A security firm guards fenced industrial sites at night and wants more eyes on its rounds. It needs a tracked outdoor patrol robot that drives itself over tarmac, gravel and wet lawn, watches by day and night, and reports to a guard in the control room. The cameras must see over parked cars and follow a person right round without losing the picture. Some sites add gas or radiation detectors on the robot's back.

It works among people. Anyone must be able to stop it, and two guards must be able to push a dead one aside. The stop button, key switch and charging socket are the firm's standard 22 mm panel types.

A small sheet-metal and machining shop will build it. Its deburring drum takes nothing longer than 300 mm, and there is no money for steel moulds.

| Target or limit | Value |
|---|---|
| Volume | 25 a year |
| Length, width, height | at most 1,300, 800, 1,550 mm |
| Mass without payload | 60 kg |
| Payload | 10 kg |
| Speed | 6 km/h |
| Slope, loaded | 20° |
| Kerb, up and down, loaded | 100 mm |
| Supply | 24 V, about 1,000 W |
| One watch | 10 h, with 8 km driven |
| Camera height | at least 1.15 m |
| Full look round | 8 s |
| Stop from full speed, dry tarmac | 0.5 m |
| Push by hand from the front, high up | 200 N |
| Corner swept into a post | 200 N |
| Blow on the stop button | 200 N |
| Weather | IP54, up to 35 °C |
| Cost to build | €15,000 |
| Tooling, in all | €6,000 |

---

**Ground, weight and the shape of the track**

I size the drive for 60 kg but check it at 79 kg, since a robot like this tends to grow and carries 10 kg on top. That is 775 N of weight. On a 20° slope it needs 265 N to climb, and about 73 N for rolling if tracks cost a tenth of the load.

The track could lie flat from end wheel to end wheel, or be a trapezoid with both ends raised. With the end wheels 924 mm apart on the ground, turning on the spot at a friction of 0.7 takes 0.7 × 775 × 0.924 / 4 = 125 N m. Over tracks 600 mm apart that is 209 N each, and with rolling drag about 22 N m at each sprocket. If only four road wheels touch, over 713 mm, the same sum gives 17.5 N m. Load bunched under the wheels raises both, the second to about 22 N m. The trapezoid wins, and its raised nose also meets a kerb above the ground run. The track is a bought endless rubber belt, 100 mm wide with 100 pitches of 25 mm.

There are no springs: at walking pace the rubber must do. So the kerb is the worst load. I take 4 kN on one rear wheel when the laden tail drops 100 mm. The axle sticks out of the side plate, and 4,000 N × 44.4 mm over a 20 mm neck gives 226 MPa. That calls for quenched and tempered 42CrMo4. The less loaded roller and idler axles can be 7075.

Each road wheel's axle passes through a 4.76 mm side plate and the foot of a box-tube strut, welded to the tub from below its flange down. The axle's collar clamps plate and strut together. The front and rear struts, which land first, have 2.5 mm walls and the middle ones 1.6 mm. The front ones lean back by 18° to reach the tub, and the rear ones forward by as much to pass the bearing housings. Upright, the rear strut would see about 81 MPa. Its lean adds 4,000 N × sin 18° × 38 mm = 47 N m, or 12 MPa. That makes 93 MPa against about 110 MPa left beside its welds, so a drop test has to confirm it.

Wheels are acetal, turned from rod, each on two sealed 6202 bearings. The idler's axle sits in a slide block moved by an M8 screw: 18 mm forward to tension, 25 mm back to slip the belt on.

**Getting the torque out of a narrow tub**

Between the tracks there is room for a tub 376 mm wide inside. A straight gearmotor with brake and encoder is about 240 mm long, so two in line on the sprocket axis would need 480 mm. I lay the motors lengthwise on right-angle gearboxes instead. Each 450 W motor at 3,300 rpm drives through 16:1, which gives 206 rpm and 19 N m, 40 N m at peak. On a pitch radius of 87.5 mm that is 1.89 m/s. Climbing takes 14.8 N m a side, inside the rating. Turning on the flat takes 17.5 to 22 N m, which can pass it, so the motors' heat must be worked out and checked in a trial. Turning on the slope uses the peak.

The track's pull must not reach the gearbox, so a 20 mm stainless shaft runs in its own two 6204 bearings, in a housing between tub and side plate. A jaw coupling joins it to the gearbox. At peak I reckon 860 N on the sprocket, counting 200 N of pretension in each run, and so about 2.2 kN on the outer bearing, well within a 6204. The sprocket is an acetal toothed disc between two aluminium drums, with holes beside every tooth gap to let dirt out.

Spring-applied brakes of 2 N m sit on the motors, worth 32 N m at each sprocket. That is more than the tracks can grip: at a friction of 0.7 the robot stops in 0.26 m, plus 0.05 m while the brakes close. A key-locked pull handle at the rear frees each brake for pushing. A sensor at each release lever keeps the robot from driving with a brake locked off.

**What the shop can make without moulds**

A frame of 40 mm profile would need about 5.8 m for its twelve edges at 1.5 kg/m, almost 9 kg before any panel, and would still leak. A folded and welded tub in 5052 sheet is frame and enclosure in one. It is 1.9 mm thick, with a 2.28 mm front because that braces the mast. Tub and front panel are too long for the drum, so their exposed edges are brushed in the flat before folding. Side plates and side covers get theirs broken on the router.

The tooling limit decides the body. An injection mould for one shoulder would eat the whole sum. The two shoulders and the lid are vacuum formed in ABS over simple forms, and the head shell is printed in ASA. Thin ABS can't carry detectors, so two aluminium bows under the lid take the payload to pillars on the tub. If the load rebounds with 200 N at one point, 24 mm from a pillar, the 9.5 × 12 mm bow sees about 34 MPa beside the tapped hole there.

The side covers stand outside the tracks and meet posts first. A 19 mm box tube bonded behind each one carries its tail. The nose covers are 3 mm thick instead, and come off alone to reach the tension screw.

**Holding the cameras up**

A mast in the middle of the deck would take the payload's place and go through the lid. I put it at the front, 185 mm to the right, clear of the bracket that holds the cross tube's middle. Its foot is clamped on that tube at 192 mm, and a brace ties it to the tub at 420 mm. A 200 N push at 1,132 mm puts 200 × 940 / 228 = 825 N on the brace. The tube, 95 mm across with a 1.7 mm wall, sees 141 N m and about 12 MPa away from its holes. Strength would allow a thinner one, but the pan motor hangs inside, 31.6 mm off the axis and 22 mm across, and so needs 85 mm of bore.

The head turns on two thin bearings through an 18:72 gear pair. The motor's 0.25 N m becomes about 1 N m. A strong wind on the head's 18 mm offset asks about 0.2 N m, and the seals some more. A slip ring passes power and pictures, so the head never has to unwind. A thermal and a video camera look out through separate windows, since glass stops heat radiation.

**Air, water and wiring**

Two packs of 25.2 V and 20 Ah hold 1,008 Wh. Each has its own fuse. A rotary isolator at the front cuts both, and a contactor feeds the motor controller. The cameras and radio are fed ahead of the contactor and stay on after a stop.

The computer, radio and control board sit in a closed box on rubber mounts on the hatch. A fan in the hatch draws air through foam mats under two hoods that open downward, past packs and motors, and blows it on the box's floor. Leads end in plugs on deck and box, so box, fan and hatch lift out together. The head cable plugs in under the mast's foot, and the leads inside the mast have three loose turns, enough to lift the head off.

**Order of work**

The tub is welded first, with struts and pillars. Cross tube, bearing units and gearmotors follow, then side plates, wheels and sprockets. Packs and wiring go in, the tracks are walked on, and hatch and box close the tub. Panels and shoulders, the mast as one unit, the head, the lid and the covers come last. To change a pack, lid, bows, box and hatch must come off. I accept that, because charging is done through the rear socket.

**Verdicts**

- Size: met. 1,139 mm long with the idlers run out (1,151 with a brake handle pulled), 714 wide over screw heads, 1,380 high.
- Mass: missed. My tally is about 69 kg; tracks and running gear alone are over a third. I see no cheap way to take off 9 kg, and a lighter robot tips sooner: would the firm accept 70 kg?
- Payload: to be tested. The bows see 34 MPa in the rebound, but a kerb landing at 10 g puts about 980 N on them. If that reaches them at mid-span instead of at the payload's four screws, they see about 260 MPa, close to yield, so a detector's base must bear on those screws alone. A detector's lead plugs into a sealed socket in the rear panel, which gives it data and up to 10 W at 24 V; a screw cap closes it on sites without one.
- Speed: met, 6.8 km/h.
- Slope: met on torque, 14.8 of 19 N m a side; grip on wet grass to be tested.
- Kerb: to be tested. The axle's neck holds at 226 MPa against about 750 at yield, but its clamped M12 tail, whose preload must be worked out, the strut welds and the climb need a trial. The robot must climb nose first, where the belt rises at 29°; at the tail it rises at 61°.
- Supply: not shown. I reckon about 950 W on the 20° slope, or 960 W with a detector, on a guessed rolling drag. With both motors at their rated 22 A it would be about 1,200 W, so the controller's battery current must be limited.
- Watch: to be tested. I expect 400 Wh for electronics, 300 Wh for driving and 100 Wh for a detector that draws its full 10 W, together 800 of the 1,008 Wh.
- Camera height: met, 1,284 and 1,335 mm.
- Look round: met, 6 s at 60° a second.
- Stop: to be tested. I reckon 0.31 m after the button. After a software hang a watchdog of 0.1 s would add 0.19 m and use up the whole limit, so it is set to 0.05 s, which makes that 0.40 m; the test must also rule out false trips.
- Stop by anyone: not shown. The only stop button is at the rear; one at the front isn't in the model yet and must be added.
- Driving itself among people: not shown; what its ten sonars miss must be tested.
- Panel controls: met, all three in 22.3 mm holes.
- Push high up: to be tested. The mast's tube holds 200 N, and the tub's lip beside its gusset welds is to be tested. With four evenly spaced road wheels over 650 mm, the unladen robot would lift its nose at 675 × 290 / 1,132 = 173 N. A lower mast would cure that and lose the view. Instead, the rear road wheels stand 63 mm further back, which takes just one more pitch of belt. The nose then lifts at about 675 × 352 / 1,132 = 210 N, which a push on the finished robot must confirm. A hand on the head, at 1,300 mm, lifts it at 183 N, so the weight must move 33 mm forward, or the buyer must say how high the push comes.
- Post: to be tested. The side cover's rail sees about 150 MPa at the holes for its post, below yield, but its tail bends in by 4 to 5 mm and the sprocket's drum is only 5.5 mm away. If they touch, the rail needs a thicker wall. The nose cover needs the same test.
- Blow on the stop button: to be tested. The flanged rear panel sees about 48 MPa if its section keeps its shape, but the thin face can bend above the flange.
- Pushing a dead robot: to be tested; the drag of its gearboxes, driven backwards, must be measured.
- IP54 and 35 °C: to be tested, once it is worked out how warm packs, motors and the closed box get.
- Volume, cost and tooling: not costed. Folded sheet, formed ABS, a printed head and bought drives serve them, but parts, hours and forms must be priced before release.

To the buyer: before release a front stop button must be added, and the push on the mast, the stop after a software hang and what the sonars miss must be tested, since someone could be hurt if any of these falls short.

design.py (build123d, millimetres) builds the pieces and their assembly, and ends with product, the parts list, where each made piece names the folder of its shop programs. Its other words: bodies: what moves as one, the first standing still; joins: how the copies of a body hold; joints: a tree, each at 0 in the pose drawn; stops: copies that meet at the end of a range; couples: gears, screws, belts and cables; rolls: how it runs on the floor; cables: drawn only; order: each copy with the way it comes from, and how far; show: about six seconds of the product at work; along: threaded on before the wire is fixed; yearly: how many are made in a year; spec: the ratings, loads, sizes and flows of such a product; drives: what moves each axis; tools: tool points with their payload; unit: two parts of one bought reducer or screw. Part 1 of 5:

FILE: design.py
"""Outdoor patrol robot on two rubber tracks, with a panning thermal and video head on a mast. Forward is -y, its left is +x."""

import functools
import math
from collections import defaultdict
from contextlib import contextmanager

from build123d import *


LEFT, RIGHT = 1, -1
SIDES = {"left": LEFT, "right": RIGHT}
UP = (Align.CENTER, Align.CENTER, Align.MIN)
DOWN = (Align.CENTER, Align.CENTER, Align.MAX)

# Sheet and plate in stock gauges, with the inner radius of their bends
LIGHT, THIN, THIN_R = 1.21, 1.52, 2
COVER_T, NOSE_T = THIN, 3.04
TUB_T, WALL, WALL_R = 1.9, 2.28, 3  # the tub's front, which braces the mast, has the thicker gauge
PLATE_T = 4.76
EDGE_BREAK = 0.3  # of cut edges that a hand meets: brushed on tub and front panel, where it is drawn, and milled on long flat pieces and struts

# Seals, free and squeezed: thick foam round blind standoffs, which set its height; rubber washers; the gearbox's gasket
STUB_D, STUB_L, STUB_TAP = 7.14, 10, 6  # self-clinching standoff for M4
GASKET_T, GASKET_SET, GASKET_HOLE = 12, STUB_L - WALL, 8.5
WASHER_T, WASHER_SET, SEAL_WASHERS = 1, 0.8, {4: 8, 12: 16, 16: 21, 18: 24, 22: 29, 40: 50}  # bore: outside
FLAT_T, FLAT_SET = 0.5, 0.4

# Metric screws: coarse pitch, clearance hole, and the hole for a self-clinching nut
PITCH = {2.5: 0.45, 3: 0.5, 4: 0.7, 5: 0.8, 6: 1, 8: 1.25, 12: 1.75}
CLEAR = {2.5: 2.9, 3: 3.4, 4: 4.5, 5: 5.5, 6: 6.6, 8: 9, 12: 12.5}
CLINCH = {4: (5.4, 7.9), 5: (6.4, 8.7)}  # hole and head
PANEL_HOLE, CONTROL_DEPTH = 22.3, 47  # IEC 60947-5-1 controls

# Track: corded rubber band with ribs outside and a row of drive lugs inside
TRACK_X, TRACK_W = 300, 100
TRACK_LINKS, BAND = 100, 6
RIB_H, RIB_FOOT, RIB_TIP = 8, 11, 7
LUG_W, LUG_H, LUG_FOOT, LUG_TIP = 20, 10, 11, 6

# Wheels, with their centres as (y, z)
END_D, ROAD_D, ROLLER_D = 169, 100, 64
SPROCKET_AT, IDLER_AT, ROLLER_AT = (462, 226), (-462, 192), (-285, 277)
ROAD_Z = ROAD_D / 2 + BAND + RIB_H
ROAD_ENDS, ROAD_WHEELS = (-300, 413), ("front", "second", "third", "rear")
ROAD_PITCH = 650 / 3  # of the first three; the rear one stands 63 further back, against a push on the mast
ROAD_AT = [*[(ROAD_ENDS[0] + k * ROAD_PITCH, ROAD_Z) for k in range(len(ROAD_WHEELS) - 1)], (ROAD_ENDS[1], ROAD_Z)]
WHEEL_W, HUB_W, GROOVE_W, GROOVE_H = 56, 32, 22, 11
WHEEL_RIM, WHEEL_BORE, WHEEL_PRESS, WHEEL_FLOAT = 6, 29, 0.2, 0.2  # the press outlasts the growth of warm, wet acetal
IDLER_SPOKES, IDLER_SPOKE, IDLER_WINDOW_R, IDLER_CORNER = 6, 8, (26, 66), 7
WHEEL_BEARING = (15, 35, 11, 21.4, 21.9)  # 6202-2RS, sealed on both sides: bore, outside, width, and the gap between its rings
AXLE_NECK, AXLE_THREAD, AXLE_PLAY, AXLE_ROOT = 20, 12, 0.01, 0.4  # the last rounds the root of the bearing seat
STUB_COLLAR, AXLE_COLLAR, AXLE_COLLAR_T, AXLE_CONE = (31, 27), (25, 22), 6, 4  # diameter, and across the flats
AXLE_TAIL, IDLER_TAIL, RELIEF = 21, 18, (9.5, 3)
CLIP_GROOVE, CLIP_SLOT = 14.3, 1.1  # DIN 471 for 15

# Struts: box tubes on the tub's sides, which lead each road wheel's load to floor and deck
STRUT_W, STRUT_D, STRUT_WALL, STRUT_FOOT, STRUT_MITRE = 50.8, 31.75, 1.6, 19, 4
END_STRUT_WALL = 2.5  # of the front and rear ones, on which the robot lands from a kerb
STRUT_LEANS = (18, 0, 0, -18)  # the front one leans back to reach the tub, the rear one forward past the bearing housing
STRUT_SLEEVE_D, STRUT_SLEEVE_HOLE, STRUT_SCREW = 22.225, 22.5, 154  # the last from the axle up
STRUT_BOSS_D, STRUT_BOSS_HOLE, STRUT_BOSS_SINK, STRUT_BOSS_L = 12.7, 13, 15, 12  # the countersink takes the weld, which is dressed flush
STRUT_SCREWS = [(y + STRUT_SCREW * math.sin(math.radians(lean)), z + STRUT_SCREW * math.cos(math.radians(lean))) for (y, z), lean in zip(ROAD_AT, STRUT_LEANS)]

# Side plate and covers
COVER_END_R, COVER_FOOT_R, COVER_SEAM, SEAM_GAP = 78, 30, -282, 3
PLATE_TAIL_R, TAIL_WINDOW_AT, TAIL_WINDOW_D = 54, (396, 166), 56  # round the bearing housing, and a window below it
COVER_DIP, COVER_BLEND = [(-405, 281), (-300, 240), (410, 232), (450, 312)], 14  # between its ears
STANDOFF_D, STANDOFF_L, STANDOFF_TAP, STANDOFF_BAR = 12.7, 107, 14, 4  # the covers stand clear of the track's edge
BAYS_Y, BAY_WEB, BAY_Z, BAY_CORNER = [y + ROAD_PITCH / 2 for y, _ in ROAD_AT[:-1]], 34, (54, 202), 22  # windows between the wheels
LOBE_W, LOBE_Z = 24, 90  # for the lower standoffs, well above the lugs
RAIL_W, RAIL_WALL, RAIL_ENDS, RAIL_Z, RAIL_BOLT = 19.05, 1.5, (10, 532), 216, 520  # a box tube behind each side cover carries its tail
COVER_STANDOFFS = [(-220, RAIL_Z), (460, 118), *[(y, LOBE_Z) for y in BAYS_Y]]
RAIL_STANDOFFS, RAIL_WAY, SHORT_STANDOFF_L = [(25, RAIL_Z), (315, RAIL_Z)], 13.5, STANDOFF_L - RAIL_WALL  # the short ones serve the thick nose cover too
RAIL_SCREWS = [*RAIL_STANDOFFS, (RAIL_BOLT, RAIL_Z)]
NOSE_STANDOFFS = [(-356, 246), (-390, 100), (-302, 150)]

# Tensioner: x runs rearward from the idler's axis, z outward from the side plate
TENSION_TRAVEL = (-18, 25)  # forward it takes up 34 of track, 1.4 %; rearward it gives 46 for fitting
SLIDE_H, SLIDE_W, SLIDE_FOOT_W, SLIDE_FOOT_H, SLIDE_PLAY, SLIDE_CORNER = 19, 28, 40, 6, 0.15, 4
SLIDE_ENDS, SLIDE_WINDOW, SLIDE_WINDOW_W, TENSION_Z = (-14, 70), (11, 54), 11, 10
GUIDE_FRAME, GUIDE_FRAME_W, TENSION_SCREW, TENSION_HEAD = (-42, 121), 66, 65, (102, 110)
GUIDE_POCKET = (SLIDE_ENDS[0] + TENSION_TRAVEL[0], SLIDE_ENDS[1] + TENSION_TRAVEL[1])
HEAD_POCKET, HEAD_POCKET_W, SHANK_SLOT, KEY_WAY = (TENSION_HEAD[0] - SLIDE_PLAY, TENSION_HEAD[1] + SLIDE_PLAY), 21, 8.4, 7.5  # the screw's head is captive in a T-slot
FLANGE_SCREWS = [(x, y) for x in (-19, 19) for y in (-27, 27)]
GUIDE_SCREWS = [(106, y) for y in (-24, 24)]
GUIDE_WAIST, GUIDE_WAIST_W = (28, 97), 53  # between its screws

# Track drive: z runs outward from the tub's wall
SPROCKET_TEETH, SPROCKET_T, TOOTH_GAP = 22, GROOVE_W, (15, 6.4, 16, 3.3)  # gap: mouth, floor, depth, corner
SPROCKET_BOLT_R, SPROCKET_BOLT_HOLE, SPROCKET_HOLE_R, SPROCKET_HOLE_D, SPROCKET_HOLES = 37, 6.2, 49, 25, 8
MUD_HOLE_D, MUD_HOLE_R = 14, 73.5  # in the drums, on both sides of every tooth gap
DRUM_WEB, DRUM_RIM, DRUM_HUB = 4, 3, 40
SHAFT_D, SHAFT_ENDS, SHAFT_COLLAR, SHAFT_SLIP, SHAFT_PRESS = 20, (15, 124.5), 25, 0.02, 0.01
KEY_W, KEY_DEEP, KEY_TOP = 6, 3.5, 12.8  # DIN 6885
SHAFT_KEYS, SHAFT_TAP = [(30.5, 28), (110, 25)], 20  # middle and length of each key
DRIVE_BEARING, DRIVE_BEARING_Z = (20, 47, 14, 28.6, 29.2), (48, 70)  # 6204
BORE_CLIP, BORE_CLIP_SLOT, BORE_CLIP_GROOVE = 1.75, 1.85, 49.5  # DIN 472 for 47
SEAL = (28, 40, 7)  # DIN 3760 AS, with a dust lip
SLEEVE_FACE, SLEEVE_LEAD = 25.6, 3  # the abutment of a 6204, and the cone that leads the sleeve through the seal
HOUSING_L, HOUSING_FLANGE, HOUSING_FLANGE_T, HOUSING_WAIST, HOUSING_CORE, HOUSING_NOSE = 94, 94, 9, 66, 58, 50
PILOT_D, PILOT_H, PILOT_SEAT, DRIVE_SCREW_R, HEAD_WAY, O_RING_STEP = 65, 7, 5, 40, 11, (70.2, 1.55)
COUPLING_D, COUPLING_L, COUPLING_HUB, SPIDER_T, SPIDER_BORE, JAW_D = 55, 60, 21, 14, 27, 33  # jaw coupling, size 24
HUB_SLIT, HUB_SCREW_AT = 2, (-20, 6, COUPLING_HUB / 2)  # its hubs clamp their shafts
ROOM_D, ROOM_L, ADAPTER_T, PLUG_HOLE = 60, 42.3, 20, 12  # its room in housing and adapter, and the way in for a key
GEARBOX_D, GEARBOX_L, GEARBOX_FLANGE, GEARBOX_FLANGE_T, GEARBOX_PILOT = 64, 127, 92, 12, 3
OUTPUT_L, OUTPUT_COLLAR, OUTPUT_KEY = 30, GEARBOX_PILOT + 0.4, 25
GEARBOX_Z = -TUB_T - FLAT_SET - ADAPTER_T
COUPLING_Z = (GEARBOX_Z + OUTPUT_COLLAR, GEARBOX_Z + OUTPUT_COLLAR + COUPLING_L)
MOTOR_D, MOTOR_L, MOTOR_SHIELD, MOTOR_LEAD_Z, ROTOR_D, ROTOR_Z = 60, 120, 12, 95, 30, (32, 82)
MOTOR_OFFSET = GEARBOX_L - GEARBOX_D / 2
GEAR_RATIO, MOTOR_RPM, MOTOR_SHAFT = 16, 3300, 10
BRAKE_D, BRAKE_L, BRAKE_SCREW_R, BRAKE_DISC, BRAKE_PLATE, BRAKE_LEAD_Z = 76, 32, 33, 5.5, 4, 26
LEVER_L, LEVER_W, LEVER_T, LEVER_Z, LEVER_PIN = 130, 10, 4, 14, 5  # the brake's hand release
RELEASE_PULL, RELEASE_L, RELEASE_ROD, RELEASE_TAIL = 18, 34, 6, 54  # its pull handle in the tub's rear wall
ENCODER_D, ENCODER_L, ENCODER_FOOT, ENCODER_LEAD_Z = 50, 22, 3, 10
SENSOR_AT, SENSOR_L, SENSOR_GAP, LEAD_ASIDE = (80, 0), 45, 1, 16  # it sees the lever only while the brake is not released; the leads of brake and encoder pass beside it

# Tub
TUB_X, TUB_FRONT, TUB_REAR, TUB_FLOOR, TUB_TOP = 190, -245, 520, 95, 395
TUB_IN, PLATE_X = TUB_X - TUB_T, TUB_X + STRUT_W
PLATE_OUT = PLATE_X + PLATE_T
TUB_BEVEL, TUB_WELD_LAND, TUB_LIP, TUB_LIP_END, TUB_REAR_FLANGE = 70, 3, 442, 465, 34
TUB_DECK_X, TUB_DECK_ENDS = 218, (-277, TUB_REAR - 4)
EYE_AT, EYE_D, EYE_R = (541, 360), 20, 19  # to tow and lift by; the cross tube serves in front
DRAIN_D, VALVE_HOLE, VALVE_L, TUB_DRAINS = 5, 8, 10, [(side * 170, y) for side in SIDES.values() for y in (-162, 437)]
RELEASES_AT = [(side * (TUB_X + GEARBOX_Z - MOTOR_OFFSET), SPROCKET_AT[1] + LEVER_L) for side in SIDES.values()]
ISOLATOR_AT, ISOLATOR_D, ISOLATOR_L, ISOLATOR_STUDS = (90, 358), 40, 58, (-10, 10)
OPENING_X, OPENING_ENDS, HATCH_RIM = 187, (-44, 368), 24
HATCH_SCREWS = [(side * (OPENING_X + HATCH_RIM / 2), y) for side in SIDES.values() for y in (-30, 98, 226, 354)] + [
    (x, y + way * HATCH_RIM / 2) for y, way in zip(OPENING_ENDS, (-1, 1)) for x in (-140, -50, 50, 140)]
HATCH_Z = TUB_TOP + STUB_L
DECK_SOCKETS, CHARGE_GLAND_AT, STRAIGHT_PLUG = {"supply": (-55, -105), "head": (-150, -160), "trunk": (-102, 437)}, (55, -105), 46
GUSSET, GUSSET_X, KNEE = (66, 42), 9, (98, 98)
SONAR_X, SONAR_Z, SONAR_D, SONAR_L = (-90, 0, 90), 312, 18, 48
CORNER_SONARS, SONAR_TOE, SONAR_TAB = {"front": (230, -343), "rear": (224, 514)}, 12, (36, 31)  # they watch the tracks' lanes; tab: width and drop
FRONT_GLAND_AT, SIDE_GLAND_AT = (168, 292), (404, 374)  # for their leads
SPEAKER_AT, SPEAKER_W, SPEAKER_H, SPEAKER_RIM, SPEAKER_HOLE = (110, 235), 78, 34, 5, 73
SPEAKER_SCREWS = [(x, y) for x in (-31.5, 31.5) for y in (-31.5, 31.5)]
HEAD_GLAND_AT = (DECK_SOCKETS["head"][0], 205)
FRONT_VENT_AT, REAR_VENT_AT, VENT_SLOT, VENT_PITCH = (-75, 245), (0, 245), 5, 8
HOOD, HOOD_DROP, HOOD_LIP, MAT_GRIP, MAT_STOP_W = (90, 110, 36), 12, 9, 1, 5
FAN_W, FAN_T, FAN_BORE, FAN_HUB, FAN_FLANGE, FAN_GLAND_AT = 80, 25, 76.4, 35, 4, (-130, 0)
FAN_DAM, GRILLE_PITCH = (88, 5), 7  # outside and height; the slots over the fan
OUTLET_Y, OUTLET_TOP = 502, 409.5  # the mat under the rear panel
FAN_SCREWS = [(x, y) for x in (-35.75, 35.75) for y in (-35.75, 35.75)]
GLANDS, GLAND_H, GLAND_THREAD = {12: (15, 17, 5), 16: (19, 22, 8)}, 23, 8  # thread: spanner sizes of body and nut, largest cable

# Cross tube
TUBE_D, TUBE_WALL, TUBE_PLAY = 47.625, 2, 0.4
FLANGE_D, FLANGE_T, FLANGE_SPIGOT, FLANGE_BORE, FLANGE_PIN_Z = 78, 10, 26, 28, 7.5
DISC_D, FLANGE_X = 146, PLATE_X - WALL
NOSE_SLEEVE_D, NOSE_SLEEVE_L, CHEEK_X, CHEEK_R, CHEEK_Z = 60, 48, 17, 37, (178, 290)
COLLAR_D, COLLAR_L = 66, 28

# Body: shoulders and lid share one long arc
RIB_X, BODY_X = 253.5, 345
SHOULDER_W, SHOULDER_T, SHOULDER_CORNER, SHOULDER_EDGE = BODY_X - RIB_X - LIGHT, 2.4, 10, 8
SHOULDER_SHEET, LID_SHEET = 4, 3.5  # before forming
SHOULDER_GAP = 0.3  # between its trimmed rim and the rib
SHOULDER_FRONT, SHOULDER_REAR, SHOULDER_DRAFT = (-378, 378), (537, 415), 6  # lower corners as (y, z)
CROWN_Y, CROWN_R, CROWN_OUT, CROWN_IN, CROWN_MID = 50, 4000, 549, 566, 582  # height at a shoulder's two edges and at the middle
REAR_LEAN = 13
PANEL_Y, DECK_Z, PANEL_FLANGE = -355, 521, 36
STEP_Y, STEP_R, STEP_DRAFT = -543, 458, 12  # centre and radius of the scoop's curved rear wall
LID_T, LID_EDGE, LID_FLANGE, LID_R = 3, 8, 24, 2800  # the last is the crown's radius, across; it clears the ribs by 1.5
LID_X, LID_NOTCH, LID_LAP, NOTCH_R = 267, RIB_X - 6.5, (-138, 496), 6.35  # its crown laps the ribs and the shoulders' rims; its ends pass between the ribs
LID_Z, FLANGE_SEAL, RIB_SEAL = DECK_Z + 2, 3, (8, 5, 1.3)  # foam under its front flange; foam on each rib: width, height and squeeze
LID_HOLE, LID_SLEEVE, LID_WASHER = 9.5, 7, (15, 1.2)  # the screws clamp steel sleeves, and the warm lid can grow under the washers
LID_RUBBER, LID_RUBBER_SET = 1.2, 1  # seals each of those holes
LID_FLANGE_H = LID_Z + LID_T - DECK_Z
LID_SLEEVES = [depth + LID_RUBBER_SET for depth in (LID_T, LID_FLANGE_H)]
BOWS_Y, BOW_T, BOW_H, BOW_X, PAYLOAD_X = (125, 275), 9.53, 12, 236, 220  # two bows carry the lid; their four screws fasten the payload too
BOW_FOOT_X, BOW_FOOT_Z = (226, 250), (-33, -23)  # from the lid's crown
PILLAR_W, PILLAR_WALL, PILLAR_L = 15.875, 1.5, 143  # box tubes on the tub's lips, to which the bows are screwed
PILLAR_X = RIB_X - TUB_T - PILLAR_W / 2
LID_SCREWS = [((STEP_R - 15) * math.sin(math.radians(a)), STEP_Y + (STEP_R - 15) * math.cos(math.radians(a))) for a in (-26, 0, 26)]
REAR_PANEL = Location(Plane((0, 532, 412), (-1, 0, 0), (0, math.cos(math.radians(REAR_LEAN)), math.sin(math.radians(REAR_LEAN)))))
REAR_PANEL_H, REAR_TAB_H, REAR_TAB_W, REAR_FLANGE, REAR_FOOT = 124, 133, 300, 40, 34
REAR_LID_SCREWS = [(x, 125) for x in (-120, 120)]
REAR_CONTROLS = {"stop": (0, 58), "key": (-90, 58), "charge": (-170, 58)}
BOOT_GRIP, BOOT_NOSE, BOOT_BORE = 24, 12, 6  # a rubber boot covers the terminals of each
DETECTOR_AT = (130, 58)  # a capped socket for the payload's lead, well clear of the stop button
REAR_POST_SPOTS = [(0, 28, -24), (0, 80, -24)]
LIP_POSTS, PANEL_POSTS = [(-200, 428), (40, 428), (295, 428)], [(-333, 420), (-333, 490), (-200, 499)]
REAR_POSTS = [tuple((REAR_PANEL * Pos(spot)).position)[1:] for spot in REAR_POST_SPOTS]
POSTS_AT = LIP_POSTS + PANEL_POSTS + REAR_POSTS
POST_D, POST_L, INSERT_L = 16, SHOULDER_W - SHOULDER_T, 8
RIB_WINDOWS = [((-45, 480), 190, 56), ((190, 482), 230, 60), ((390, 480), 110, 60)]
AERIALS_AT, AERIAL_H = [(150, -212), (-50, -212)], 135
MICROPHONE_AT = (200, -200)
DOME_AT, DOME_Z, DOME_D, DOME_H, DOME_STEM = (-190, 430), 564, 38, 51, 13
STUD_D, STUD_L = 12, 13  # of aerials and microphone

# Mast
MAST_AT, MAST_D, MAST_WALL, MAST_Z = (-185, -420), 95.25, 1.7, (378, 1192)
SPIGOT_D = MAST_D - 2 * MAST_WALL - 0.9  # the play takes up the scatter of the tube's bore
FOOT_SPIGOT_D = MAST_D - 2 * MAST_WALL - 0.4  # epoxy fills the gap
CLAMP_X, CLAMP_W, CLAMP_L, CLAMP_H, CLAMP_BOLT, CLAMP_SLIT, CLAMP_PLAY, CLAMP_SINK = -200, 25, 80, (-32, 36), 31, 5, 0.06, 28
SEAT_T, SEAT_Z = 9.53, IDLER_AT[1] + CLAMP_H[1]
FOOT_D, FOOT_BORE, FOOT_FLANGE, FOOT_FLANGE_T, FOOT_SPIGOT = 76, 69.85, 88, 16, 62
FOOT_Z = SEAT_Z + SEAT_T
FOOT_SCREWS = [(39.5 * math.cos(math.radians(a)), 39.5 * math.sin(math.radians(a))) for a in (-35, 55, 145)]
SEAT_BOLTS = [(CLAMP_X - MAST_AT[0], IDLER_AT[0] - MAST_AT[1] + end * CLAMP_BOLT) for end in (-1, 1)]
SOCKET_AT, SOCKET_THREAD, SOCKET_L, PLUG_ELBOW = (12, 10), 16, 15, (26, 23.5)
DRAIN_AT = (-12, 20)
BRACE_W, BRACE_D, BRACE_H, BRACE_SCREWS, BRACE_SINK = 50, 22, 44, (411, 429), 9
EAR_X, EAR_W, EAR_T, EAR_HOLE, EAR_WASHER = 56, 128, 6, 8, (15, 2)  # the wide holes take up 1.5 each way between mast and tub
EAR_SCREWS = [(MAST_AT[0] + side * EAR_X, z) for side in SIDES.values() for z in BRACE_SCREWS]

# Pan drive and head: z from the mast's top, x along the line of sight
HEAD_PAN = -45
CONE_D, CONE_H, SPIGOT_L, SPIGOT_BORE, SPIGOT_SCREW_Z = 170, 42, 40, 78, -32.5
CUP_FLOOR, CUP_D, CUP_TOP_D = (-26, -22), 85, 117
CARRIER_D, CARRIER_T, CARRIER_BOSS, CARRIER_SCREW_R, CARRIER_TAP = 142, 5, 72, 64, 9
PAN_BEARING, PAN_BEARING_Z = (40, 52, 7, 44.2, 47.8), (18, 35)
SPINDLE_FLANGE, SPINDLE_TOP, SPINDLE_NECK, SPINDLE_TAIL, SPINDLE_BORE, SPINDLE_END = 66, (50, 58), 44, 20, 10, -20
SPINDLE_NUT_Z, SPINDLE_SCREW_R, SPINDLE_SLOT = 11, 26, (3.5, 4)
BLADE_T, BLADE_LEAD, SLOT_LEAD = 2.5, 0.8, 0.5  # the slip ring's blade is loose in that slot by more than the two axes can be apart
PAN_TEETH, PINION_TEETH, MODULE, GEAR_W, GEAR_Z, GEAR_SCREW_Z = 72, 18, 0.7, 6, -10, -1.5
PAN_MOTOR_X = (PAN_TEETH + PINION_TEETH) * MODULE / 2 + 0.1  # the extra takes up the play of the carrier's pilot
PAN_MOTOR_D, PAN_MOTOR_L, PAN_MOTOR_BOSS, PAN_MOTOR_SCREW_R, PAN_MOTOR_TAP = 22, 54, 12, 8.5, 5
SLIP_RING_D, SLIP_RING_L, SLIP_RING_SCREW_R, SLIP_RING_HOLE, SLIP_RING_TOP = 22, 34, 15.5, 18, 16
ANGLE_RING_D, ANGLE_RING_Z, READER_SCREWS, READER_LEAD = 41, (4, 11), [(-30, -8), (-30, 8)], (-33, 0)
HEAD_FLATS, HEAD_BACK, HEAD_Z, HEAD_CAP, HEAD_WALL, HEAD_LEDGE = 215, 18, (40, 172), 16, 3, 11
HEAD_FACE = HEAD_FLATS / 2 - HEAD_BACK
TABLE_TOP = SPINDLE_TOP[1] + WALL
HEAD_SCREWS = [(-HEAD_BACK + 105 * math.cos(math.radians(a)), 105 * math.sin(math.radians(a))) for a in (67.5, 157.5, 202.5, 292.5)]
HEAD_GASKET, HEAD_STUB = (3, 2), 9  # free and squeezed; the bosses that set it
GUARD_SPACER, GUARD_GAP, GUARD_END = 15, 2, 78
WINDOWS = {"thermal": (92, 40), "video": (143, 30)}  # height and clear diameter
WINDOW_LAP, WINDOW_T, WINDOW_SEAT = 3, 3, 4.5
BEZEL_W, BEZEL_Z = 72, (58, 168)
BEZEL_SCREWS = [(y, z) for y in (-29, 29) for z in (70, 119, 160)]
CAMERA_BACK, CAMERA_L, CAMERA_SCREWS, GROMMET_HOLE = 20, 54, [(-15, -15), (15, 15)], 12

# Batteries and electronics
PACK, PACK_AT, PACK_POLES = (165, 240, 100), [(88, 80), (-88, 80)], {"+": (-45, -105), "-": (-45, -85)}
TRAY_PLAY, TRAY_LIP, TRAY_TAB, TRAY_EAR, STRAP_W, PAD_T, PAD_SET = 0.3, 20, 50, 24, 30, 5, 3.5
TRAY_RIM = 20  # the pack stands on it
STRAP_SCREW = PACK[1] / 2 + 15
BOX, BOX_Y, BOX_FLANGE, MOUNT_H = (300, 250, 88), 185, 20, 15
BOX_MOUNTS = [(x, y) for x in (-136, 136) for y in (-110, 110)]
BOX_SCREWS = [(x, end * 135) for x in (-110, 0, 110) for end in (-1, 1)] + [(side * 160, y) for side in SIDES.values() for y in (-55, 55)]
BOX_GLAND_Z = 60
BOARD, BOARD_AT, BOARD_POST = (120, 100, 1.6), (-70, 30), 8
BOARD_HOLES = [(x, y) for x in (-55, 0, 55) for y in (-45, 45)]
BOARD_PLUGS = {"head": (-32, -41), "trunk": (-32, 41), "stop": (13, 41), "key": (42, 41), "power": (13, -41), "computer": (52, 10), "media": (36, -41), "detector": (-52, 5)}
BOX_PORTS = {"supply": (-55, -1), "fan": (FAN_GLAND_AT[0], -1), "microphone": (10, -1), "right aerial": (96, -1), "left aerial": (126, -1), "dome": (111, 1), "detector": (-131, 1),  # x, and front or rear wall
             **{name: (BOARD_AT[0] + BOARD_PLUGS[name][0], end) for name, end in (("head", -1), ("trunk", 1), ("stop", 1), ("key", 1))}}
BOX_GLANDS = {"supply": 16, "head": 16, "trunk": 16, "fan": 12}  # the first three have their plugs on the deck
BOX_SOCKETS = {"stop": "Signal", "microphone": "Signal", "key": "Supply", "right aerial": "Coax", "left aerial": "Coax", "dome": "Coax", "detector": "Signal"}
BOX_THREADS = BOX_GLANDS | {name: STUD_D if kind == "Coax" else SOCKET_THREAD for name, kind in BOX_SOCKETS.items()}
COAX_D, COAX_L = 11, 12  # TNC
PLUG_H = 10
# Closed units: case, then where they stand, as (x, y) in the box or as side and y on the tub's wall
IN_BOX = {"Computer": ((80, 140, 34), (42, 30)), "Converter": ((90, 56, 22), (-82, -68)), "Media unit": ((90, 44, 22), (22, -80)), "Modem": ((46, 130, 22), (111, 0))}
ON_WALL = {"Motor controller": ((150, 90, 32), [(LEFT, 312)]), "Contactor": ((60, 60, 50), [(LEFT, 182)]), "Fuse block": ((130, 90, 38), [(LEFT, 25)]),
           "Distributor": ((80, 60, 22), [(RIGHT, 410), (RIGHT, 252), (RIGHT, -85)])}  # their screws lie between the struts
WALL_UNIT_Z, UNIT_SIZES = 330, {name: size for name, (size, _) in (IN_BOX | ON_WALL).items()}
UNIT_PLUGS = {
    "Motor controller": {"+": (-45, 0), "-": (-64, 20), "bus": (-62, -30), "left encoder": (-47, 30), "right encoder": (-28, -30), "left motor": (23, 0), "right motor": (50, 0)},
    "Contactor": {"in": (-15, 0), "out": (15, 0), "coil": (0, -20)},
    "Fuse block": {"left pack +": (-50, 30), "left pack -": (-30, 30), "right pack +": (-10, 30), "right pack -": (10, 30), "+": (50, 0), "-": (50, 20),
                   "to isolator": (-50, -28), "from isolator": (-30, -28), "charge": (-8, -28), "supply": (12, -28)},
    "Distributor": {k: (18 * (k // 2) - 27, 24 * (k % 2) - 12) for k in range(8)},
    "Converter": {"in": (27, 14), "board": (-32, -12), "computer": (0, -12), "fan": (-32, 14)},
    "Computer": {"power": (-25, -10), "board": (-25, 10), "modem": (15, 30), "media": (15, -30)},
    "Media unit": {"microphone": (-12, 8), "board": (-32, 8), "computer": (35, -8)},
    "Modem": {"right aerial": (-15, -50), "left aerial": (15, -50), "dome": (0, 50), "computer": (0, 0)},
}


# ---------------------------------------------------------------- shared features

def ring_of(radius, count, start=0):
    """Points evenly spaced on a circle."""
    return [(radius * math.cos(math.radians(start + 360 * k / count)), radius * math.sin(math.radians(start + 360 * k / count))) for k in range(count)]


def facing(point, way, across=None):
    """A place whose z axis points that way."""
    return Location(Plane(origin=tuple(point), x_dir=across, z_dir=tuple(way)))


def unit_screws(size):
    """The two tapped holes in the base of a closed unit."""
    return [(-size[0] / 2 + 9, -size[1] / 2 + 9), (size[0] / 2 - 9, size[1] / 2 - 9)]


def half_section(*corners):
    """Half the section of a round piece, from corners (diameter, z), or (diameter, z, chamfer)."""
    spots, points = [Vector(corner[0] / 2, corner[1]) for corner in corners], []
    for k, (corner, spot) in enumerate(zip(corners, spots)):
        points += [spot + (other - spot).normalized() * corner[2] for other in (spots[k - 1], spots[(k + 1) % len(spots)])] if len(corner) > 2 else [spot]
    return Plane.XZ * Face(Wire.make_polygon(points))


def between(ends, width, corner, turn=0):
    """A rounded rectangle between two places on x, or turned by 90 degrees, on y."""
    with BuildSketch() as outline:
        with Locations(Rot(0, 0, turn) * Pos(sum(ends) / 2, 0)):
            RectangleRounded(ends[1] - ends[0], width, corner)
    return outline.sketch


def bent_section(plane, thickness, radius, *corners):
    """The section of bent sheet, from the corners of its middle line."""
    with BuildSketch(plane) as section:
        with BuildLine():
            FilletPolyline(*corners, radius=radius + thickness / 2)
        trace(line_width=thickness)
    return section.sketch


def folded_tray(length, width, height, thickness=THIN):
    """Folded from one blank; the walls meet at their inner edges."""
    bend = thickness + THIN_R
    with BuildPart() as tray:  # its corners and their reliefs are welded shut, and the beads are not drawn
        for plane, span, along in ((Plane.XZ, length, width), (Plane.YZ, width, length)):
            wall, floor = span / 2 - thickness / 2, thickness / 2
            extrude(bent_section(plane, thickness, THIN_R, (-wall, height), (-wall, floor), (wall, floor), (wall, height)), along / 2 - bend, both=True)
            with BuildSketch(plane):
                with Locations(*[(way * wall, (bend + 0.5 + height) / 2) for way in (-1, 1)]):
                    Rectangle(thickness, height - bend - 0.5)
            extrude(amount=along / 2 - thickness - 0.1, both=True)
    return tray.part


def cut_edges(sheet, thickness):
    """The square edges along the outline of a folded sheet, on both its faces."""
    normals = defaultdict(list)
    for face in sheet.faces():
        for edge in face.edges():
            normals[edge].append(face.normal_at(edge @ 0.5))
    return [edge for edge, pair in normals.items() if not edge.is_closed and edge.length > thickness + 0.05 and pair[0].dot(pair[-1]) < 0.5]


def square_tube(width, wall):
    with BuildSketch() as section:
        RectangleRounded(width, width, wall)
        Rectangle(width - 2 * wall, width - 2 * wall, mode=Mode.SUBTRACT)
    return section.sketch


def holes(diameter, spots, depth=None):
    """Holes at these spots, along their z axes."""
    with Locations(*spots):
        Hole(diameter / 2, depth)


def tapped(size, depth, spots):
    """Blind tapped holes down from these spots, drilled three pitches deeper."""
    with Locations(*spots):
        Cylinder(size / 2, depth, align=DOWN, mode=Mode.SUBTRACT)
        Cylinder(round(size - PITCH[size], 1) / 2, depth + 3 * PITCH[size], align=DOWN, mode=Mode.SUBTRACT)


def keyway(length):
    """The keyway of a hub on the drive shaft, toward +x."""
    Box(KEY_TOP, KEY_W, length, align=(Align.MIN, Align.CENTER, Align.CENTER), mode=Mode.SUBTRACT)


def tangents(wheels):
    """For wheels (y, z, radius) in anticlockwise order: the bearing at which a band leaves each."""
    return [math.atan2(b[1] - a[1], b[0] - a[0]) - math.acos((a[2] - b[2]) / math.dist(a[:2], b[:2])) for a, b in zip(wheels, wheels[1:] + wheels[:1])]


def wrapped(wheels, offset=0):
    """The line of a band drawn tight round these wheels."""
    def on(wheel, angle):
        return wheel[0] + (wheel[2] + offset) * math.cos(angle), wheel[1] + (wheel[2] + offset) * math.sin(angle)

    leaves = tangents(wheels)
    with BuildLine() as band:
        for k, wheel in enumerate(wheels):
            meets, wrap = leaves[k - 1], (leaves[k] - leaves[k - 1]) % math.tau
            ThreePointArc(on(wheel, meets), on(wheel, meets + wrap / 2), on(wheel, meets + wrap))
            Line(on(wheel, meets + wrap), on(wheels[(k + 1) % len(wheels)], meets + wrap))
    return band.wire()


def spaced(wheels, count):
    """Even steps along that band, from where it meets the first wheel: x runs along it, y points inward."""
    leaves, runs = tangents(wheels), []
    for k, (wheel, following) in enumerate(zip(wheels, wheels[1:] + wheels[:1])):
        straight = math.sqrt(math.dist(wheel[:2], following[:2]) ** 2 - (wheel[2] - following[2]) ** 2)
        runs.append((wheel, leaves[k - 1], (leaves[k] - leaves[k - 1]) % math.tau * wheel[2], straight))
    steps, pitch, along = [], sum(arc + straight for _, _, arc, straight in runs) / count, 0
    for wheel, meets, arc, straight in runs:
        while along < arc + straight and len(steps) < count:
            steps.append(Pos(wheel[:2]) * Rot(0, 0, math.degrees(meets + min(along, arc) / wheel[2]) + 90) * Pos(max(along - arc, 0), -wheel[2]))
            along += pitch
        along -= arc + straight
    return steps


TRACK_WHEELS = [(*at, (d + BAND) / 2) for at, d in ((SPROCKET_AT, END_D), (ROLLER_AT, ROLLER_D), (IDLER_AT, END_D), (ROAD_AT[0], ROAD_D), (ROAD_AT[-1], ROAD_D))]
SPROCKET_PHASE = math.degrees(tangents(TRACK_WHEELS)[-1])
SEAT_X = TRACK_X - HUB_W / 2  # where the inner bearing of every wheel meets its axle's shoulder
STUB_AXLE = (STUB_COLLAR, SEAT_X - PLATE_OUT, STRUT_W + AXLE_TAIL, False)  # collar, neck, tail, and whether its thread has a relief
ROLLER_AXLE = (AXLE_COLLAR, SEAT_X - PLATE_OUT, AXLE_TAIL, False)
IDLER_AXLE = (AXLE_COLLAR, SEAT_X - PLATE_OUT - SLIDE_H, IDLER_TAIL, True)
SLEEVE_Z = (DRIVE_BEARING_Z[1] + DRIVE_BEARING[2], TRACK_X - TUB_X - SPROCKET_T / 2 - DRUM_WEB)
DRIVE_SCREWS, PLATE_SCREWS = ring_of(DRIVE_SCREW_R, 4, 45), ring_of(DRIVE_SCREW_R, 4)
SPROCKET_BOLTS = ring_of(SPROCKET_BOLT_R, 4, 45)
SPROCKET_WINDOWS = ring_of(SPROCKET_HOLE_R, SPROCKET_HOLES, 22.5)
MUD_HOLES = ring_of(MUD_HOLE_R, SPROCKET_TEETH)
BRAKE_SCREWS = ring_of(BRAKE_SCREW_R, 3, 60)
HUB_SCREW = facing(HUB_SCREW_AT, (0, 1, 0))
HOUSING_PLUG = facing((0, -HOUSING_WAIST / 2, COUPLING_Z[1] - HUB_SCREW_AT[2]), (0, -1, 0), (0, 0, 1))


# ---------------------------------------------------------------- tub and cross tube

def tub_blank():
    """Floor and sides in one; the flanges carry the deck, their lips the shoulders and the bows."""
    half = [(TUB_X - TUB_T / 2, TUB_FLOOR + TUB_T / 2), (TUB_X - TUB_T / 2, TUB_TOP - TUB_T / 2), (RIB_X - TUB_T / 2, TUB_TOP - TUB_T / 2), (RIB_X - TUB_T / 2, TUB_LIP)]
    front, rear, knee = TUB_FRONT - TUB_WELD_LAND, TUB_REAR + TUB_WELD_LAND, TUB_FLOOR + TUB_T + WALL_R + 2
    bevel = TUB_FLOOR + TUB_BEVEL - knee
    with BuildPart() as tub:
        extrude(bent_section(Plane.XZ, TUB_T, WALL_R, *[(-x, z) for x, z in half[::-1]], *half), rear, both=True)
        with BuildSketch(Plane.YZ):
            Polygon((front, TUB_LIP), (front, knee + bevel), (front + bevel, knee), (front + bevel, 0), (rear - bevel, 0), (rear - bevel, knee), (rear, knee + bevel), (rear, TUB_LIP), align=None)
        extrude(amount=BODY_X, both=True, mode=Mode.INTERSECT)
        with Locations(*[(side * RIB_X, TUB_LIP_END, TUB_TOP) for side in SIDES.values()]):
            Box(2 * (TUB_T + WALL_R + 3), 100, 200, align=(Align.CENTER, Align.MIN, Align.CENTER), mode=Mode.SUBTRACT)  # clears the rear panel
        with BuildSketch(Plane.YZ.offset(TUB_IN), Plane.YZ.offset(-TUB_X)):
            SlotCenterPoint((TUB_REAR, EYE_AT[1]), EYE_AT, 2 * EYE_R)
        extrude(amount=TUB_T)
        with BuildSketch(Plane.YZ):
            with Locations(SPROCKET_AT):
                Circle(PILOT_D / 2 + 0.25)
                with Locations(*DRIVE_SCREWS):
                    Circle(CLEAR[6] / 2)
            with Locations(EYE_AT):
                Circle(EYE_D / 2)
            with Locations(SIDE_GLAND_AT):
                Circle(12.4 / 2)
        extrude(amount=TUB_X + 1, both=True, mode=Mode.SUBTRACT)
        holes(VALVE_HOLE, [(*at, TUB_FLOOR) for at in TUB_DRAINS], 2 * TUB_T)
        holes(CLEAR[5], [facing((side * RIB_X, *at), (side, 0, 0)) for side in SIDES.values() for at in LIP_POSTS], 2 * TUB_T)
        holes(CLEAR[4], [on_wall(*stand) * Pos(at) for size, stands in ON_WALL.values() for stand in stands for at in unit_screws(size)], 2 * TUB_T)
    return tub.part


def make_tub():
    with BuildPart() as tub:
        add(tub_blank())
        eyes = tub.edges().filter_by(GeomType.CIRCLE).filter_by(lambda edge: edge.is_closed and edge.center().Y > TUB_REAR)
        chamfer([*cut_edges(tub.part, TUB_T), *eyes], EDGE_BREAK)
    return tub.part


def on_wall(side, y):
    """The place of a unit on the inside of the tub's wall."""
    return facing((side * TUB_IN, y, WALL_UNIT_Z), (-side, 0, 0), (0, 1, 0))


def vent(at, pitch=VENT_PITCH):
    """Slots across a circle as wide as the fan."""
    rows = int((FAN_BORE - VENT_SLOT) / 2 / pitch)
    with BuildSketch() as slots:
        for y in range(-rows * pitch, (rows + 1) * pitch, pitch):
            with Locations((at[0], at[1] + y)):
                SlotOverall(round(math.sqrt(FAN_BORE ** 2 - 4 * y ** 2)) - 2, VENT_SLOT)
    return slots.sketch


def tub_end(y, inward, thickness, *flange):
    """An end wall between the tub's sides, bevelled below; its lower corners clear the tub's bends."""
    middle, foot = y + inward * thickness / 2, TUB_FLOOR + TUB_T + thickness / 2 * math.sqrt(0.5)
    toe = (middle + inward * (TUB_BEVEL - thickness), foot)
    with BuildPart() as end:
        extrude(bent_section(Plane.YZ, thickness, WALL_R, toe, (middle, foot + TUB_BEVEL - thickness), (middle, TUB_TOP - thickness / 2), *flange), RIB_X - 5, both=True)
        with Locations(*[(side * (TUB_IN + 50), y - inward * (WALL_R + 2), 0) for side in SIDES.values()]):
            Box(100, 200, TUB_LIP, align=(Align.CENTER, Align.MIN if inward > 0 else Align.MAX, Align.MIN), mode=Mode.SUBTRACT)
        with Locations(*[facing((side * TUB_IN, *toe), (0, inward, 1), (1, 0, 0)) for side in SIDES.values()]):
            Box(2 * WALL_R, 3 * WALL_R, 2 * WALL, mode=Mode.SUBTRACT)
        holes(SONAR_D + 0.5, [facing((x, y, SONAR_Z), (0, 1, 0)) for x in SONAR_X], 2 * thickness)
    return end.part


def make_tub_front():
    """Its wide flange closes the body's underside, and the lip takes the mast's brace."""
    lip = PANEL_Y + THIN + WALL / 2
    with BuildPart() as front:
        add(tub_end(TUB_FRONT, 1, WALL, (lip, TUB_TOP - WALL / 2), (lip, TUB_LIP)))
        with BuildSketch(Plane.XZ.offset(-TUB_FRONT)):
            add(vent(FRONT_VENT_AT))
            with Locations(HEAD_GLAND_AT):
                Circle(16.4 / 2)
            with Locations(*[(side * FRONT_GLAND_AT[0], FRONT_GLAND_AT[1]) for side in SIDES.values()]):
                Circle(12.4 / 2)
            with Locations(ISOLATOR_AT):
                Circle(ISOLATOR_D / 2 + 0.25)
            with Locations(SPEAKER_AT):
                Circle(SPEAKER_HOLE / 2)
                with Locations(*SPEAKER_SCREWS):
                    Circle(CLINCH[4][0] / 2)
        extrude(amount=-WALL, mode=Mode.SUBTRACT)
        holes(CLINCH[5][0], [facing((x, lip, z), (0, 1, 0)) for x, z in EAR_SCREWS], WALL)
    return front.part


def make_tub_rear():
    with BuildPart() as rear:
        add(tub_end(TUB_REAR, -1, TUB_T, (TUB_REAR - TUB_REAR_FLANGE, TUB_TOP - TUB_T / 2)))
        with BuildSketch(Plane.XZ.offset(-TUB_REAR)):
            add(vent(REAR_VENT_AT))
            with Locations(*RELEASES_AT):
                Circle(12.4 / 2)
        extrude(amount=TUB_T, mode=Mode.SUBTRACT)
    return rear.part


def make_vent_hood():
    """Welded over a vent and open only below, where a lip carries the mat; z runs toward the wall, y up."""
    with BuildPart() as hood:
        add(folded_tray(*HOOD))
        with Locations((0, -HOOD[1] / 2, HOOD_LIP)):
            Box(HOOD[0] - 2 * THIN - 0.1, 2 * THIN + 0.1, HOOD[2], align=UP, mode=Mode.SUBTRACT)
    return hood.part


def make_mat_stop():
    """Welded across a hood, it keeps the fan from drawing the mat up."""
    with BuildPart() as stop:
        Box(HOOD[0] - 2 * THIN, MAT_STOP_W, THIN, align=UP)
    return stop.part


def make_filter_mat():
    """Open-cell foam, pushed into a hood's mouth below the slots; it drips outside the tub, and pulls out by hand."""
    with BuildPart() as mat:
        with BuildSketch():
            RectangleRounded(HOOD[0] - 2 * THIN + MAT_GRIP, HOOD[2] - THIN + MAT_GRIP, 3)
        extrude(amount=GASKET_T)
    return mat.part


def make_outlet_mat():
    """Open-cell foam across the slot between deck and rear panel: the air leaves through it, and spray stays out."""
    half = [(TUB_DECK_X, TUB_TOP + TUB_T), (TUB_DECK_X, TUB_TOP), (RIB_X, TUB_TOP), (RIB_X, OUTLET_TOP)]
    with BuildPart() as mat:
        with BuildSketch():
            Polygon(*half, *[(-x, z) for x, z in half[::-1]], align=None)
        extrude(amount=GASKET_T)
    return mat.part


def make_speaker_gasket():
    with BuildPart() as gasket:
        with BuildSketch():
            RectangleRounded(SPEAKER_W + 4, SPEAKER_W + 4, 8)
        extrude(amount=WASHER_T)
        Hole(SPEAKER_HOLE / 2)
        holes(CLEAR[4], SPEAKER_SCREWS)
    return gasket.part


def make_sonar_tab():
    """Welded under a flange at each corner of the tub."""
    width, drop = SONAR_TAB
    with BuildPart() as tab:
        with BuildSketch():
            Circle(width / 2)
            Rectangle(width, drop, align=(Align.CENTER, Align.MIN))
        extrude(amount=WALL)
        Hole(SONAR_D / 2 + 0.25)
    return tab.part


def strut_length(lean):
    """Along its middle, from the axle to the mitred end under the tub's flange."""
    return (TUB_TOP - TUB_T - ROAD_Z) / math.cos(math.radians(lean)) - STRUT_W / 2 * math.tan(math.radians(STRUT_MITRE))


def strut(lean, wall):
    """x runs outward, z up from the axle; the mitre clears the flange's bend, and the open foot drains it."""
    end = Plane((0, 0, strut_length(lean)), z_dir=(-math.tan(math.radians(STRUT_MITRE)), -math.tan(math.radians(lean)), 1))
    with BuildPart() as tube:
        with BuildSketch(Plane.XY.offset(-STRUT_FOOT)):
            RectangleRounded(STRUT_W, STRUT_D, 2 * wall)
            RectangleRounded(STRUT_W - 2 * wall, STRUT_D - 2 * wall, wall, mode=Mode.SUBTRACT)
        extrude(amount=TUB_TOP)
        split(bisect_by=end, keep=Keep.BOTTOM)
        holes(STRUT_SLEEVE_HOLE, [facing((0, 0, 0), (1, 0, 0))])
        with Locations(facing((STRUT_W / 2, 0, STRUT_SCREW), (1, 0, 0))):
            CounterSinkHole(STRUT_BOSS_HOLE / 2, STRUT_BOSS_SINK / 2, 2 * wall, 90)
    return tube.part


def make_wheel_strut():
    return strut(0, STRUT_WALL)


def make_end_strut_a():
    """Stands at the left front and the right rear."""
    return strut(STRUT_LEANS[0], END_STRUT_WALL)


def make_end_strut_b():
    """Stands at the right front and the left rear."""
    return strut(-STRUT_LEANS[0], END_STRUT_WALL)


def make_strut_sleeve():
    """Welded through a strut's foot, it bears the pull of the axle's nut."""
    with BuildPart() as sleeve:
        Cylinder(STRUT_SLEEVE_D / 2, STRUT_W, align=UP)
        Hole(CLEAR[AXLE_THREAD] / 2)
    return sleeve.part


def make_strut_boss():
    """Welded flush into a strut's outer wall, for the screw that ties the side plate's top, and into a pillar's end."""
    with BuildPart() as boss:
        Cylinder(STRUT_BOSS_D / 2, STRUT_BOSS_L, align=DOWN)
        Hole(5 / 2)
    return boss.part


def make_bow_pillar():
    """Welded to the tub's lip, it carries one end of a bow; its foot is open and drains."""
    with BuildPart() as pillar:
        extrude(square_tube(PILLAR_W, PILLAR_WALL), -PILLAR_L)
    return pillar.part


def gusset(length, height):
    """Its corner clears the bend that it stiffens."""
    with BuildPart() as plate:
        with BuildSketch():
            Polygon((WALL_R + 1, 0), (length, 0), (length, 6), (6, height), (0, height), (0, WALL_R + 1), align=None)
        extrude(amount=WALL)
    return plate.part


def make_mast_gusset():
    """Two behind the mast's brace, between the lip and the flange."""
    return gusset(*GUSSET)


def make_mast_knee():
    """Under the gussets, from the flange to the tub's front corner."""
    return gusset(*KNEE)


def opening(rim=0):
    return between((OPENING_ENDS[0] - rim, OPENING_ENDS[1] + rim), 2 * (OPENING_X + rim), 6 + rim / 2, 90)


def make_tub_deck():
    """Welded on all round; packs, fuses and drives go in and out through its opening."""
    with BuildPart() as deck:
        extrude(between(TUB_DECK_ENDS, 2 * TUB_DECK_X, 10, 90), TUB_T)
        extrude(opening(), TUB_T, mode=Mode.SUBTRACT)
        holes(STUB_D, HATCH_SCREWS)
        holes(16.4, [*DECK_SOCKETS.values(), CHARGE_GLAND_AT])
    return deck.part


def make_hatch():
    """Lifts out with its fan and the electronics box once the lid is off and the box's leads are unplugged."""
    with BuildPart() as hatch:
        extrude(opening(HATCH_RIM), THIN)
        holes(CLEAR[4], HATCH_SCREWS + [(x, BOX_Y + y) for x, y in BOX_MOUNTS + FAN_SCREWS])
        extrude(vent((0, BOX_Y), GRILLE_PITCH), THIN, mode=Mode.SUBTRACT)
        holes(12.4, [FAN_GLAND_AT])
    return hatch.part


def make_hatch_gasket():
    with BuildPart() as gasket:
        extrude(opening(HATCH_RIM), GASKET_T)
        extrude(opening(), GASKET_T, mode=Mode.SUBTRACT)
        holes(GASKET_HOLE, HATCH_SCREWS)
    return gasket.part


def make_fan_dam():
    """Glued round the fan's outlet, it keeps drips on the hatch out of the tub."""
    with BuildPart() as dam:
        Cylinder(FAN_DAM[0] / 2, FAN_DAM[1], align=UP)
        Hole(FAN_BORE / 2)
    return dam.part

def make_nose_cheek():
    """One of two brackets from the tub's front to the middle of the cross tube."""
    reach = TUB_FRONT - IDLER_AT[0]
    low, high = (z - IDLER_AT[1] for z in CHEEK_Z)
    with BuildPart() as cheek:
        with BuildSketch():
            add(Face(wrapped([(0, 0, CHEEK_R), (reach - 2, low + 2, 2), (reach - 2, high - 2, 2)])))
            Circle(NOSE_SLEEVE_D / 2 + 0.1, mode=Mode.SUBTRACT)
            add(Face(wrapped([(75, 11, 16), (reach - 40, 20, 16), (reach - 40, 48, 16)])), mode=Mode.SUBTRACT)
        extrude(amount=WALL)
    return cheek.part


def make_nose_sleeve():
    end, bore = NOSE_SLEEVE_L / 2, TUBE_D + TUBE_PLAY
    with BuildPart() as sleeve:
        revolve(half_section((bore, -end, 1), (NOSE_SLEEVE_D, -end, 0.5), (NOSE_SLEEVE_D, end, 0.5), (bore, end, 1)), Axis.Z)
    return sleeve.part


def make_cross_tube():
    end = FLANGE_X - FLANGE_T
    with BuildPart() as tube:
        Cylinder(TUBE_D / 2, 2 * end)
        Hole(TUBE_D / 2 - TUBE_WALL)
        holes(CLEAR[6], [facing((TUBE_D / 2, 0, side * (end - FLANGE_PIN_Z)), (1, 0, 0)) for side in SIDES.values()], 2 * TUBE_WALL)
    return tube.part


def make_tube_flange():
    spigot, end = TUBE_D - 2 * TUBE_WALL - TUBE_PLAY, FLANGE_T + FLANGE_SPIGOT
    with BuildPart() as flange:
        revolve(half_section((FLANGE_BORE, 0, 0.5), (FLANGE_D, 0, 0.5), (FLANGE_D, FLANGE_T, 1), (spigot, FLANGE_T), (spigot, end, 1), (FLANGE_BORE, end, 0.5)), Axis.Z)
        holes(5, FLANGE_SCREWS)
        holes(6, [facing((spigot / 2, 0, FLANGE_T + FLANGE_PIN_Z), (1, 0, 0))], 12)
    return flange.part


def make_nose_disc():
    """Spreads the flange's load over the side plate's round end."""
    with BuildPart() as disc:
        Cylinder(DISC_D / 2, WALL, align=UP)
        holes(CLEAR[5], FLANGE_SCREWS)
    return disc.part


def make_tube_collar():
    bore = TUBE_D + TUBE_PLAY
    with BuildPart() as collar:
        revolve(half_section((bore, 0, 0.5), (COLLAR_D, 0, 1), (COLLAR_D, COLLAR_L, 2), (bore, COLLAR_L, 0.5)), Axis.Z)
        holes(6, [facing((COLLAR_D / 2, 0, COLLAR_L / 2), (1, 0, 0))], 12)
    return collar.part


# ---------------------------------------------------------------- running gear

def side_outline(tail=COVER_END_R):
    """Round ends inside the track's loop, with a dip between them; x runs rearward, y up."""
    ends = [(*SPROCKET_AT, tail), (*IDLER_AT, COVER_END_R), (*ROAD_AT[0], COVER_FOOT_R), (*ROAD_AT[-1], COVER_FOOT_R)]
    with BuildSketch() as outline:
        add(Face(wrapped(ends)))
        Polygon(*COVER_DIP, align=None, mode=Mode.SUBTRACT)
        fillet(outline.vertices().filter_by(lambda v: COVER_DIP[0][0] < v.X < COVER_DIP[-1][0] and v.Y > SPROCKET_AT[1]), COVER_BLEND)
    return outline.sketch


def bay_window():
    """The side plate's window between two struts, with a lobe on its sill."""
    with BuildSketch() as window:
        add(between(BAY_Z, ROAD_PITCH - BAY_WEB, BAY_CORNER, 90))
        SlotCenterPoint((0, BAY_Z[0]), (0, LOBE_Z), LOBE_W, mode=Mode.SUBTRACT)
        fillet(window.vertices().filter_by(lambda v: abs(v.X) < LOBE_W and v.Y < BAY_Z[0] + 1), 8)
    return window.sketch


def make_side_plate():
    lug = [(*ROLLER_AT, 20), (ROLLER_AT[0] - 30, 215, 20), (ROLLER_AT[0] + 40, 215, 20)]
    window = bay_window()
    with BuildPart() as plate:
        with BuildSketch():
            add(side_outline(PLATE_TAIL_R))
            add(Face(wrapped(lug)))
            with Locations(*[(y, 0) for y in BAYS_Y]):
                add(window, mode=Mode.SUBTRACT)
        extrude(amount=PLATE_T)
        holes(HOUSING_CORE + 0.3, [SPROCKET_AT])
        holes(TAIL_WINDOW_D, [TAIL_WINDOW_AT])
        holes(CLEAR[6], [Pos(SPROCKET_AT) * Pos(at) for at in PLATE_SCREWS + DRIVE_SCREWS])  # a key reaches the gearbox's screws through the second four
        holes(CLEAR[AXLE_THREAD], [*ROAD_AT, ROLLER_AT])
        holes(CLEAR[5], [*STRUT_SCREWS, *COVER_STANDOFFS, *RAIL_STANDOFFS, *NOSE_STANDOFFS, *[Pos(IDLER_AT) * Pos(at) for at in FLANGE_SCREWS + GUIDE_SCREWS]])
    return plate.part


def cover_part(way, thickness, screws):
    with BuildPart() as cover:
        extrude(side_outline(), thickness)
        split(bisect_by=Plane((COVER_SEAM + way * SEAM_GAP / 2, 0, 0), z_dir=(way, 0, 0)))
        holes(CLEAR[5], screws)
    return cover.part


def make_side_cover():
    return cover_part(1, COVER_T, COVER_STANDOFFS + RAIL_SCREWS)


def make_nose_cover():
    """Thick enough to stand free past the idler; it comes off alone, for the tension screw."""
    return cover_part(-1, NOSE_T, NOSE_STANDOFFS)


def on_rail(y, way):
    """A place on the rail's outer (1) or inner (-1) wall."""
    return facing((way * RAIL_W / 2, 0, y), (way, 0, 0))


def make_cover_rail():
    """Bonded behind a side cover, with a bolt at its end against peeling; two standoffs and that bolt's nut go in through its inner wall. z runs rearward, x outward."""
    with BuildPart() as rail:
        extrude(Plane.XY.offset(RAIL_ENDS[0]) * square_tube(RAIL_W, RAIL_WALL), RAIL_ENDS[1] - RAIL_ENDS[0])
        holes(CLEAR[5], [on_rail(y, 1) for y, _ in RAIL_SCREWS], 2 * RAIL_WALL)
        holes(RAIL_WAY, [on_rail(y, -1) for y, _ in RAIL_SCREWS], 2 * RAIL_WALL)
    return rail.part


def standoff(length):
    """The cross hole takes a bar to hold it by."""
    with BuildPart() as rod:
        revolve(half_section((0, 0), (STANDOFF_D, 0, 0.5), (STANDOFF_D, length, 0.5), (0, length)), Axis.Z)
        tapped(5, STANDOFF_TAP, [Pos(0, 0, length), Rot(180, 0, 0)])
        holes(STANDOFF_BAR, [facing((0, 0, length / 2), (0, 1, 0))])
    return rod.part


def make_cover_standoff():
    return standoff(STANDOFF_L)


def make_short_standoff():
    return standoff(SHORT_STANDOFF_L)


def wheel(diameter):
    """Dished on both sides, grooved for the lugs, with a press seat for a bearing at each end."""
    seat, dish, root = WHEEL_BEARING[1] - WHEEL_PRESS, diameter - 2 * WHEEL_RIM, diameter - 2 * GROOVE_H
    shoulder = HUB_W / 2 - WHEEL_BEARING[2]
    half = [(WHEEL_BORE, shoulder), (seat, shoulder), (seat, HUB_W / 2, 0.5), (dish, HUB_W / 2), (dish, WHEEL_W / 2, 1), (diameter, WHEEL_W / 2, 1), (diameter, GROOVE_W / 2, 1), (root, GROOVE_W / 2)]
    with BuildPart() as blank:
        revolve(half_section(*half, *[(d, -z, *edge) for d, z, *edge in half[::-1]]), Axis.Z)
    return blank.part


def make_road_wheel():
    return wheel(ROAD_D)


def make_top_roller():
    return wheel(ROLLER_D)


def idler_windows():
    with BuildSketch() as windows:
        Circle(IDLER_WINDOW_R[1])
        Circle(IDLER_WINDOW_R[0], mode=Mode.SUBTRACT)
        with PolarLocations(END_D / 4, IDLER_SPOKES):
            Rectangle(END_D / 2, IDLER_SPOKE, mode=Mode.SUBTRACT)
        fillet(windows.vertices(), IDLER_CORNER)
    return windows.sketch


def make_idler():
    with BuildPart() as idler:
        add(wheel(END_D))
        extrude(idler_windows(), WHEEL_W, both=True, mode=Mode.SUBTRACT)
    return idler.part


def axle_blank(collar, neck, tail, relief):
    """Thread, collar, neck, bearing seat, circlip groove."""
    seat, groove = WHEEL_BEARING[0] - AXLE_PLAY, neck + HUB_W + WHEEL_FLOAT
    end = groove + CLIP_SLOT + 2.5
    root = [(AXLE_THREAD, -RELIEF[1]), (RELIEF[0], -RELIEF[1]), (RELIEF[0], 0)] if relief else [(AXLE_THREAD, 0)]
    with BuildPart() as pin:
        revolve(half_section((0, -tail), (AXLE_THREAD, -tail, 1.2), *root, (collar[0], 0, 0.3), (collar[0], AXLE_COLLAR_T), (AXLE_NECK, AXLE_COLLAR_T + AXLE_CONE), (AXLE_NECK, neck, 0.3), (seat, neck),
                             (seat, groove), (CLIP_GROOVE, groove), (CLIP_GROOVE, groove + CLIP_SLOT), (seat, groove + CLIP_SLOT), (seat, end, 0.8), (0, end)), Axis.Z)
    return pin.part


def axle(collar, neck, tail, relief):
    """A spanner holds it by two flats on its collar, so that the neck stays whole."""
    diameter, flats = collar
    with BuildPart() as pin:
        add(axle_blank(collar, neck, tail, relief))
        fillet(pin.edges().filter_by_position(Axis.Z, neck - 0.01, neck + 0.01).filter_by(GeomType.CIRCLE).sort_by(SortBy.RADIUS)[0], AXLE_ROOT)
        with PolarLocations(flats / 2, 2):
            Box(diameter, diameter, 2 * (AXLE_COLLAR_T + AXLE_CONE), align=(Align.MIN, Align.CENTER, Align.CENTER), mode=Mode.SUBTRACT)
    return pin.part


def make_stub_axle():
    """A road wheel's, of steel for the drop from a kerb: its long tail clamps the side plate to a strut."""
    return axle(*STUB_AXLE)
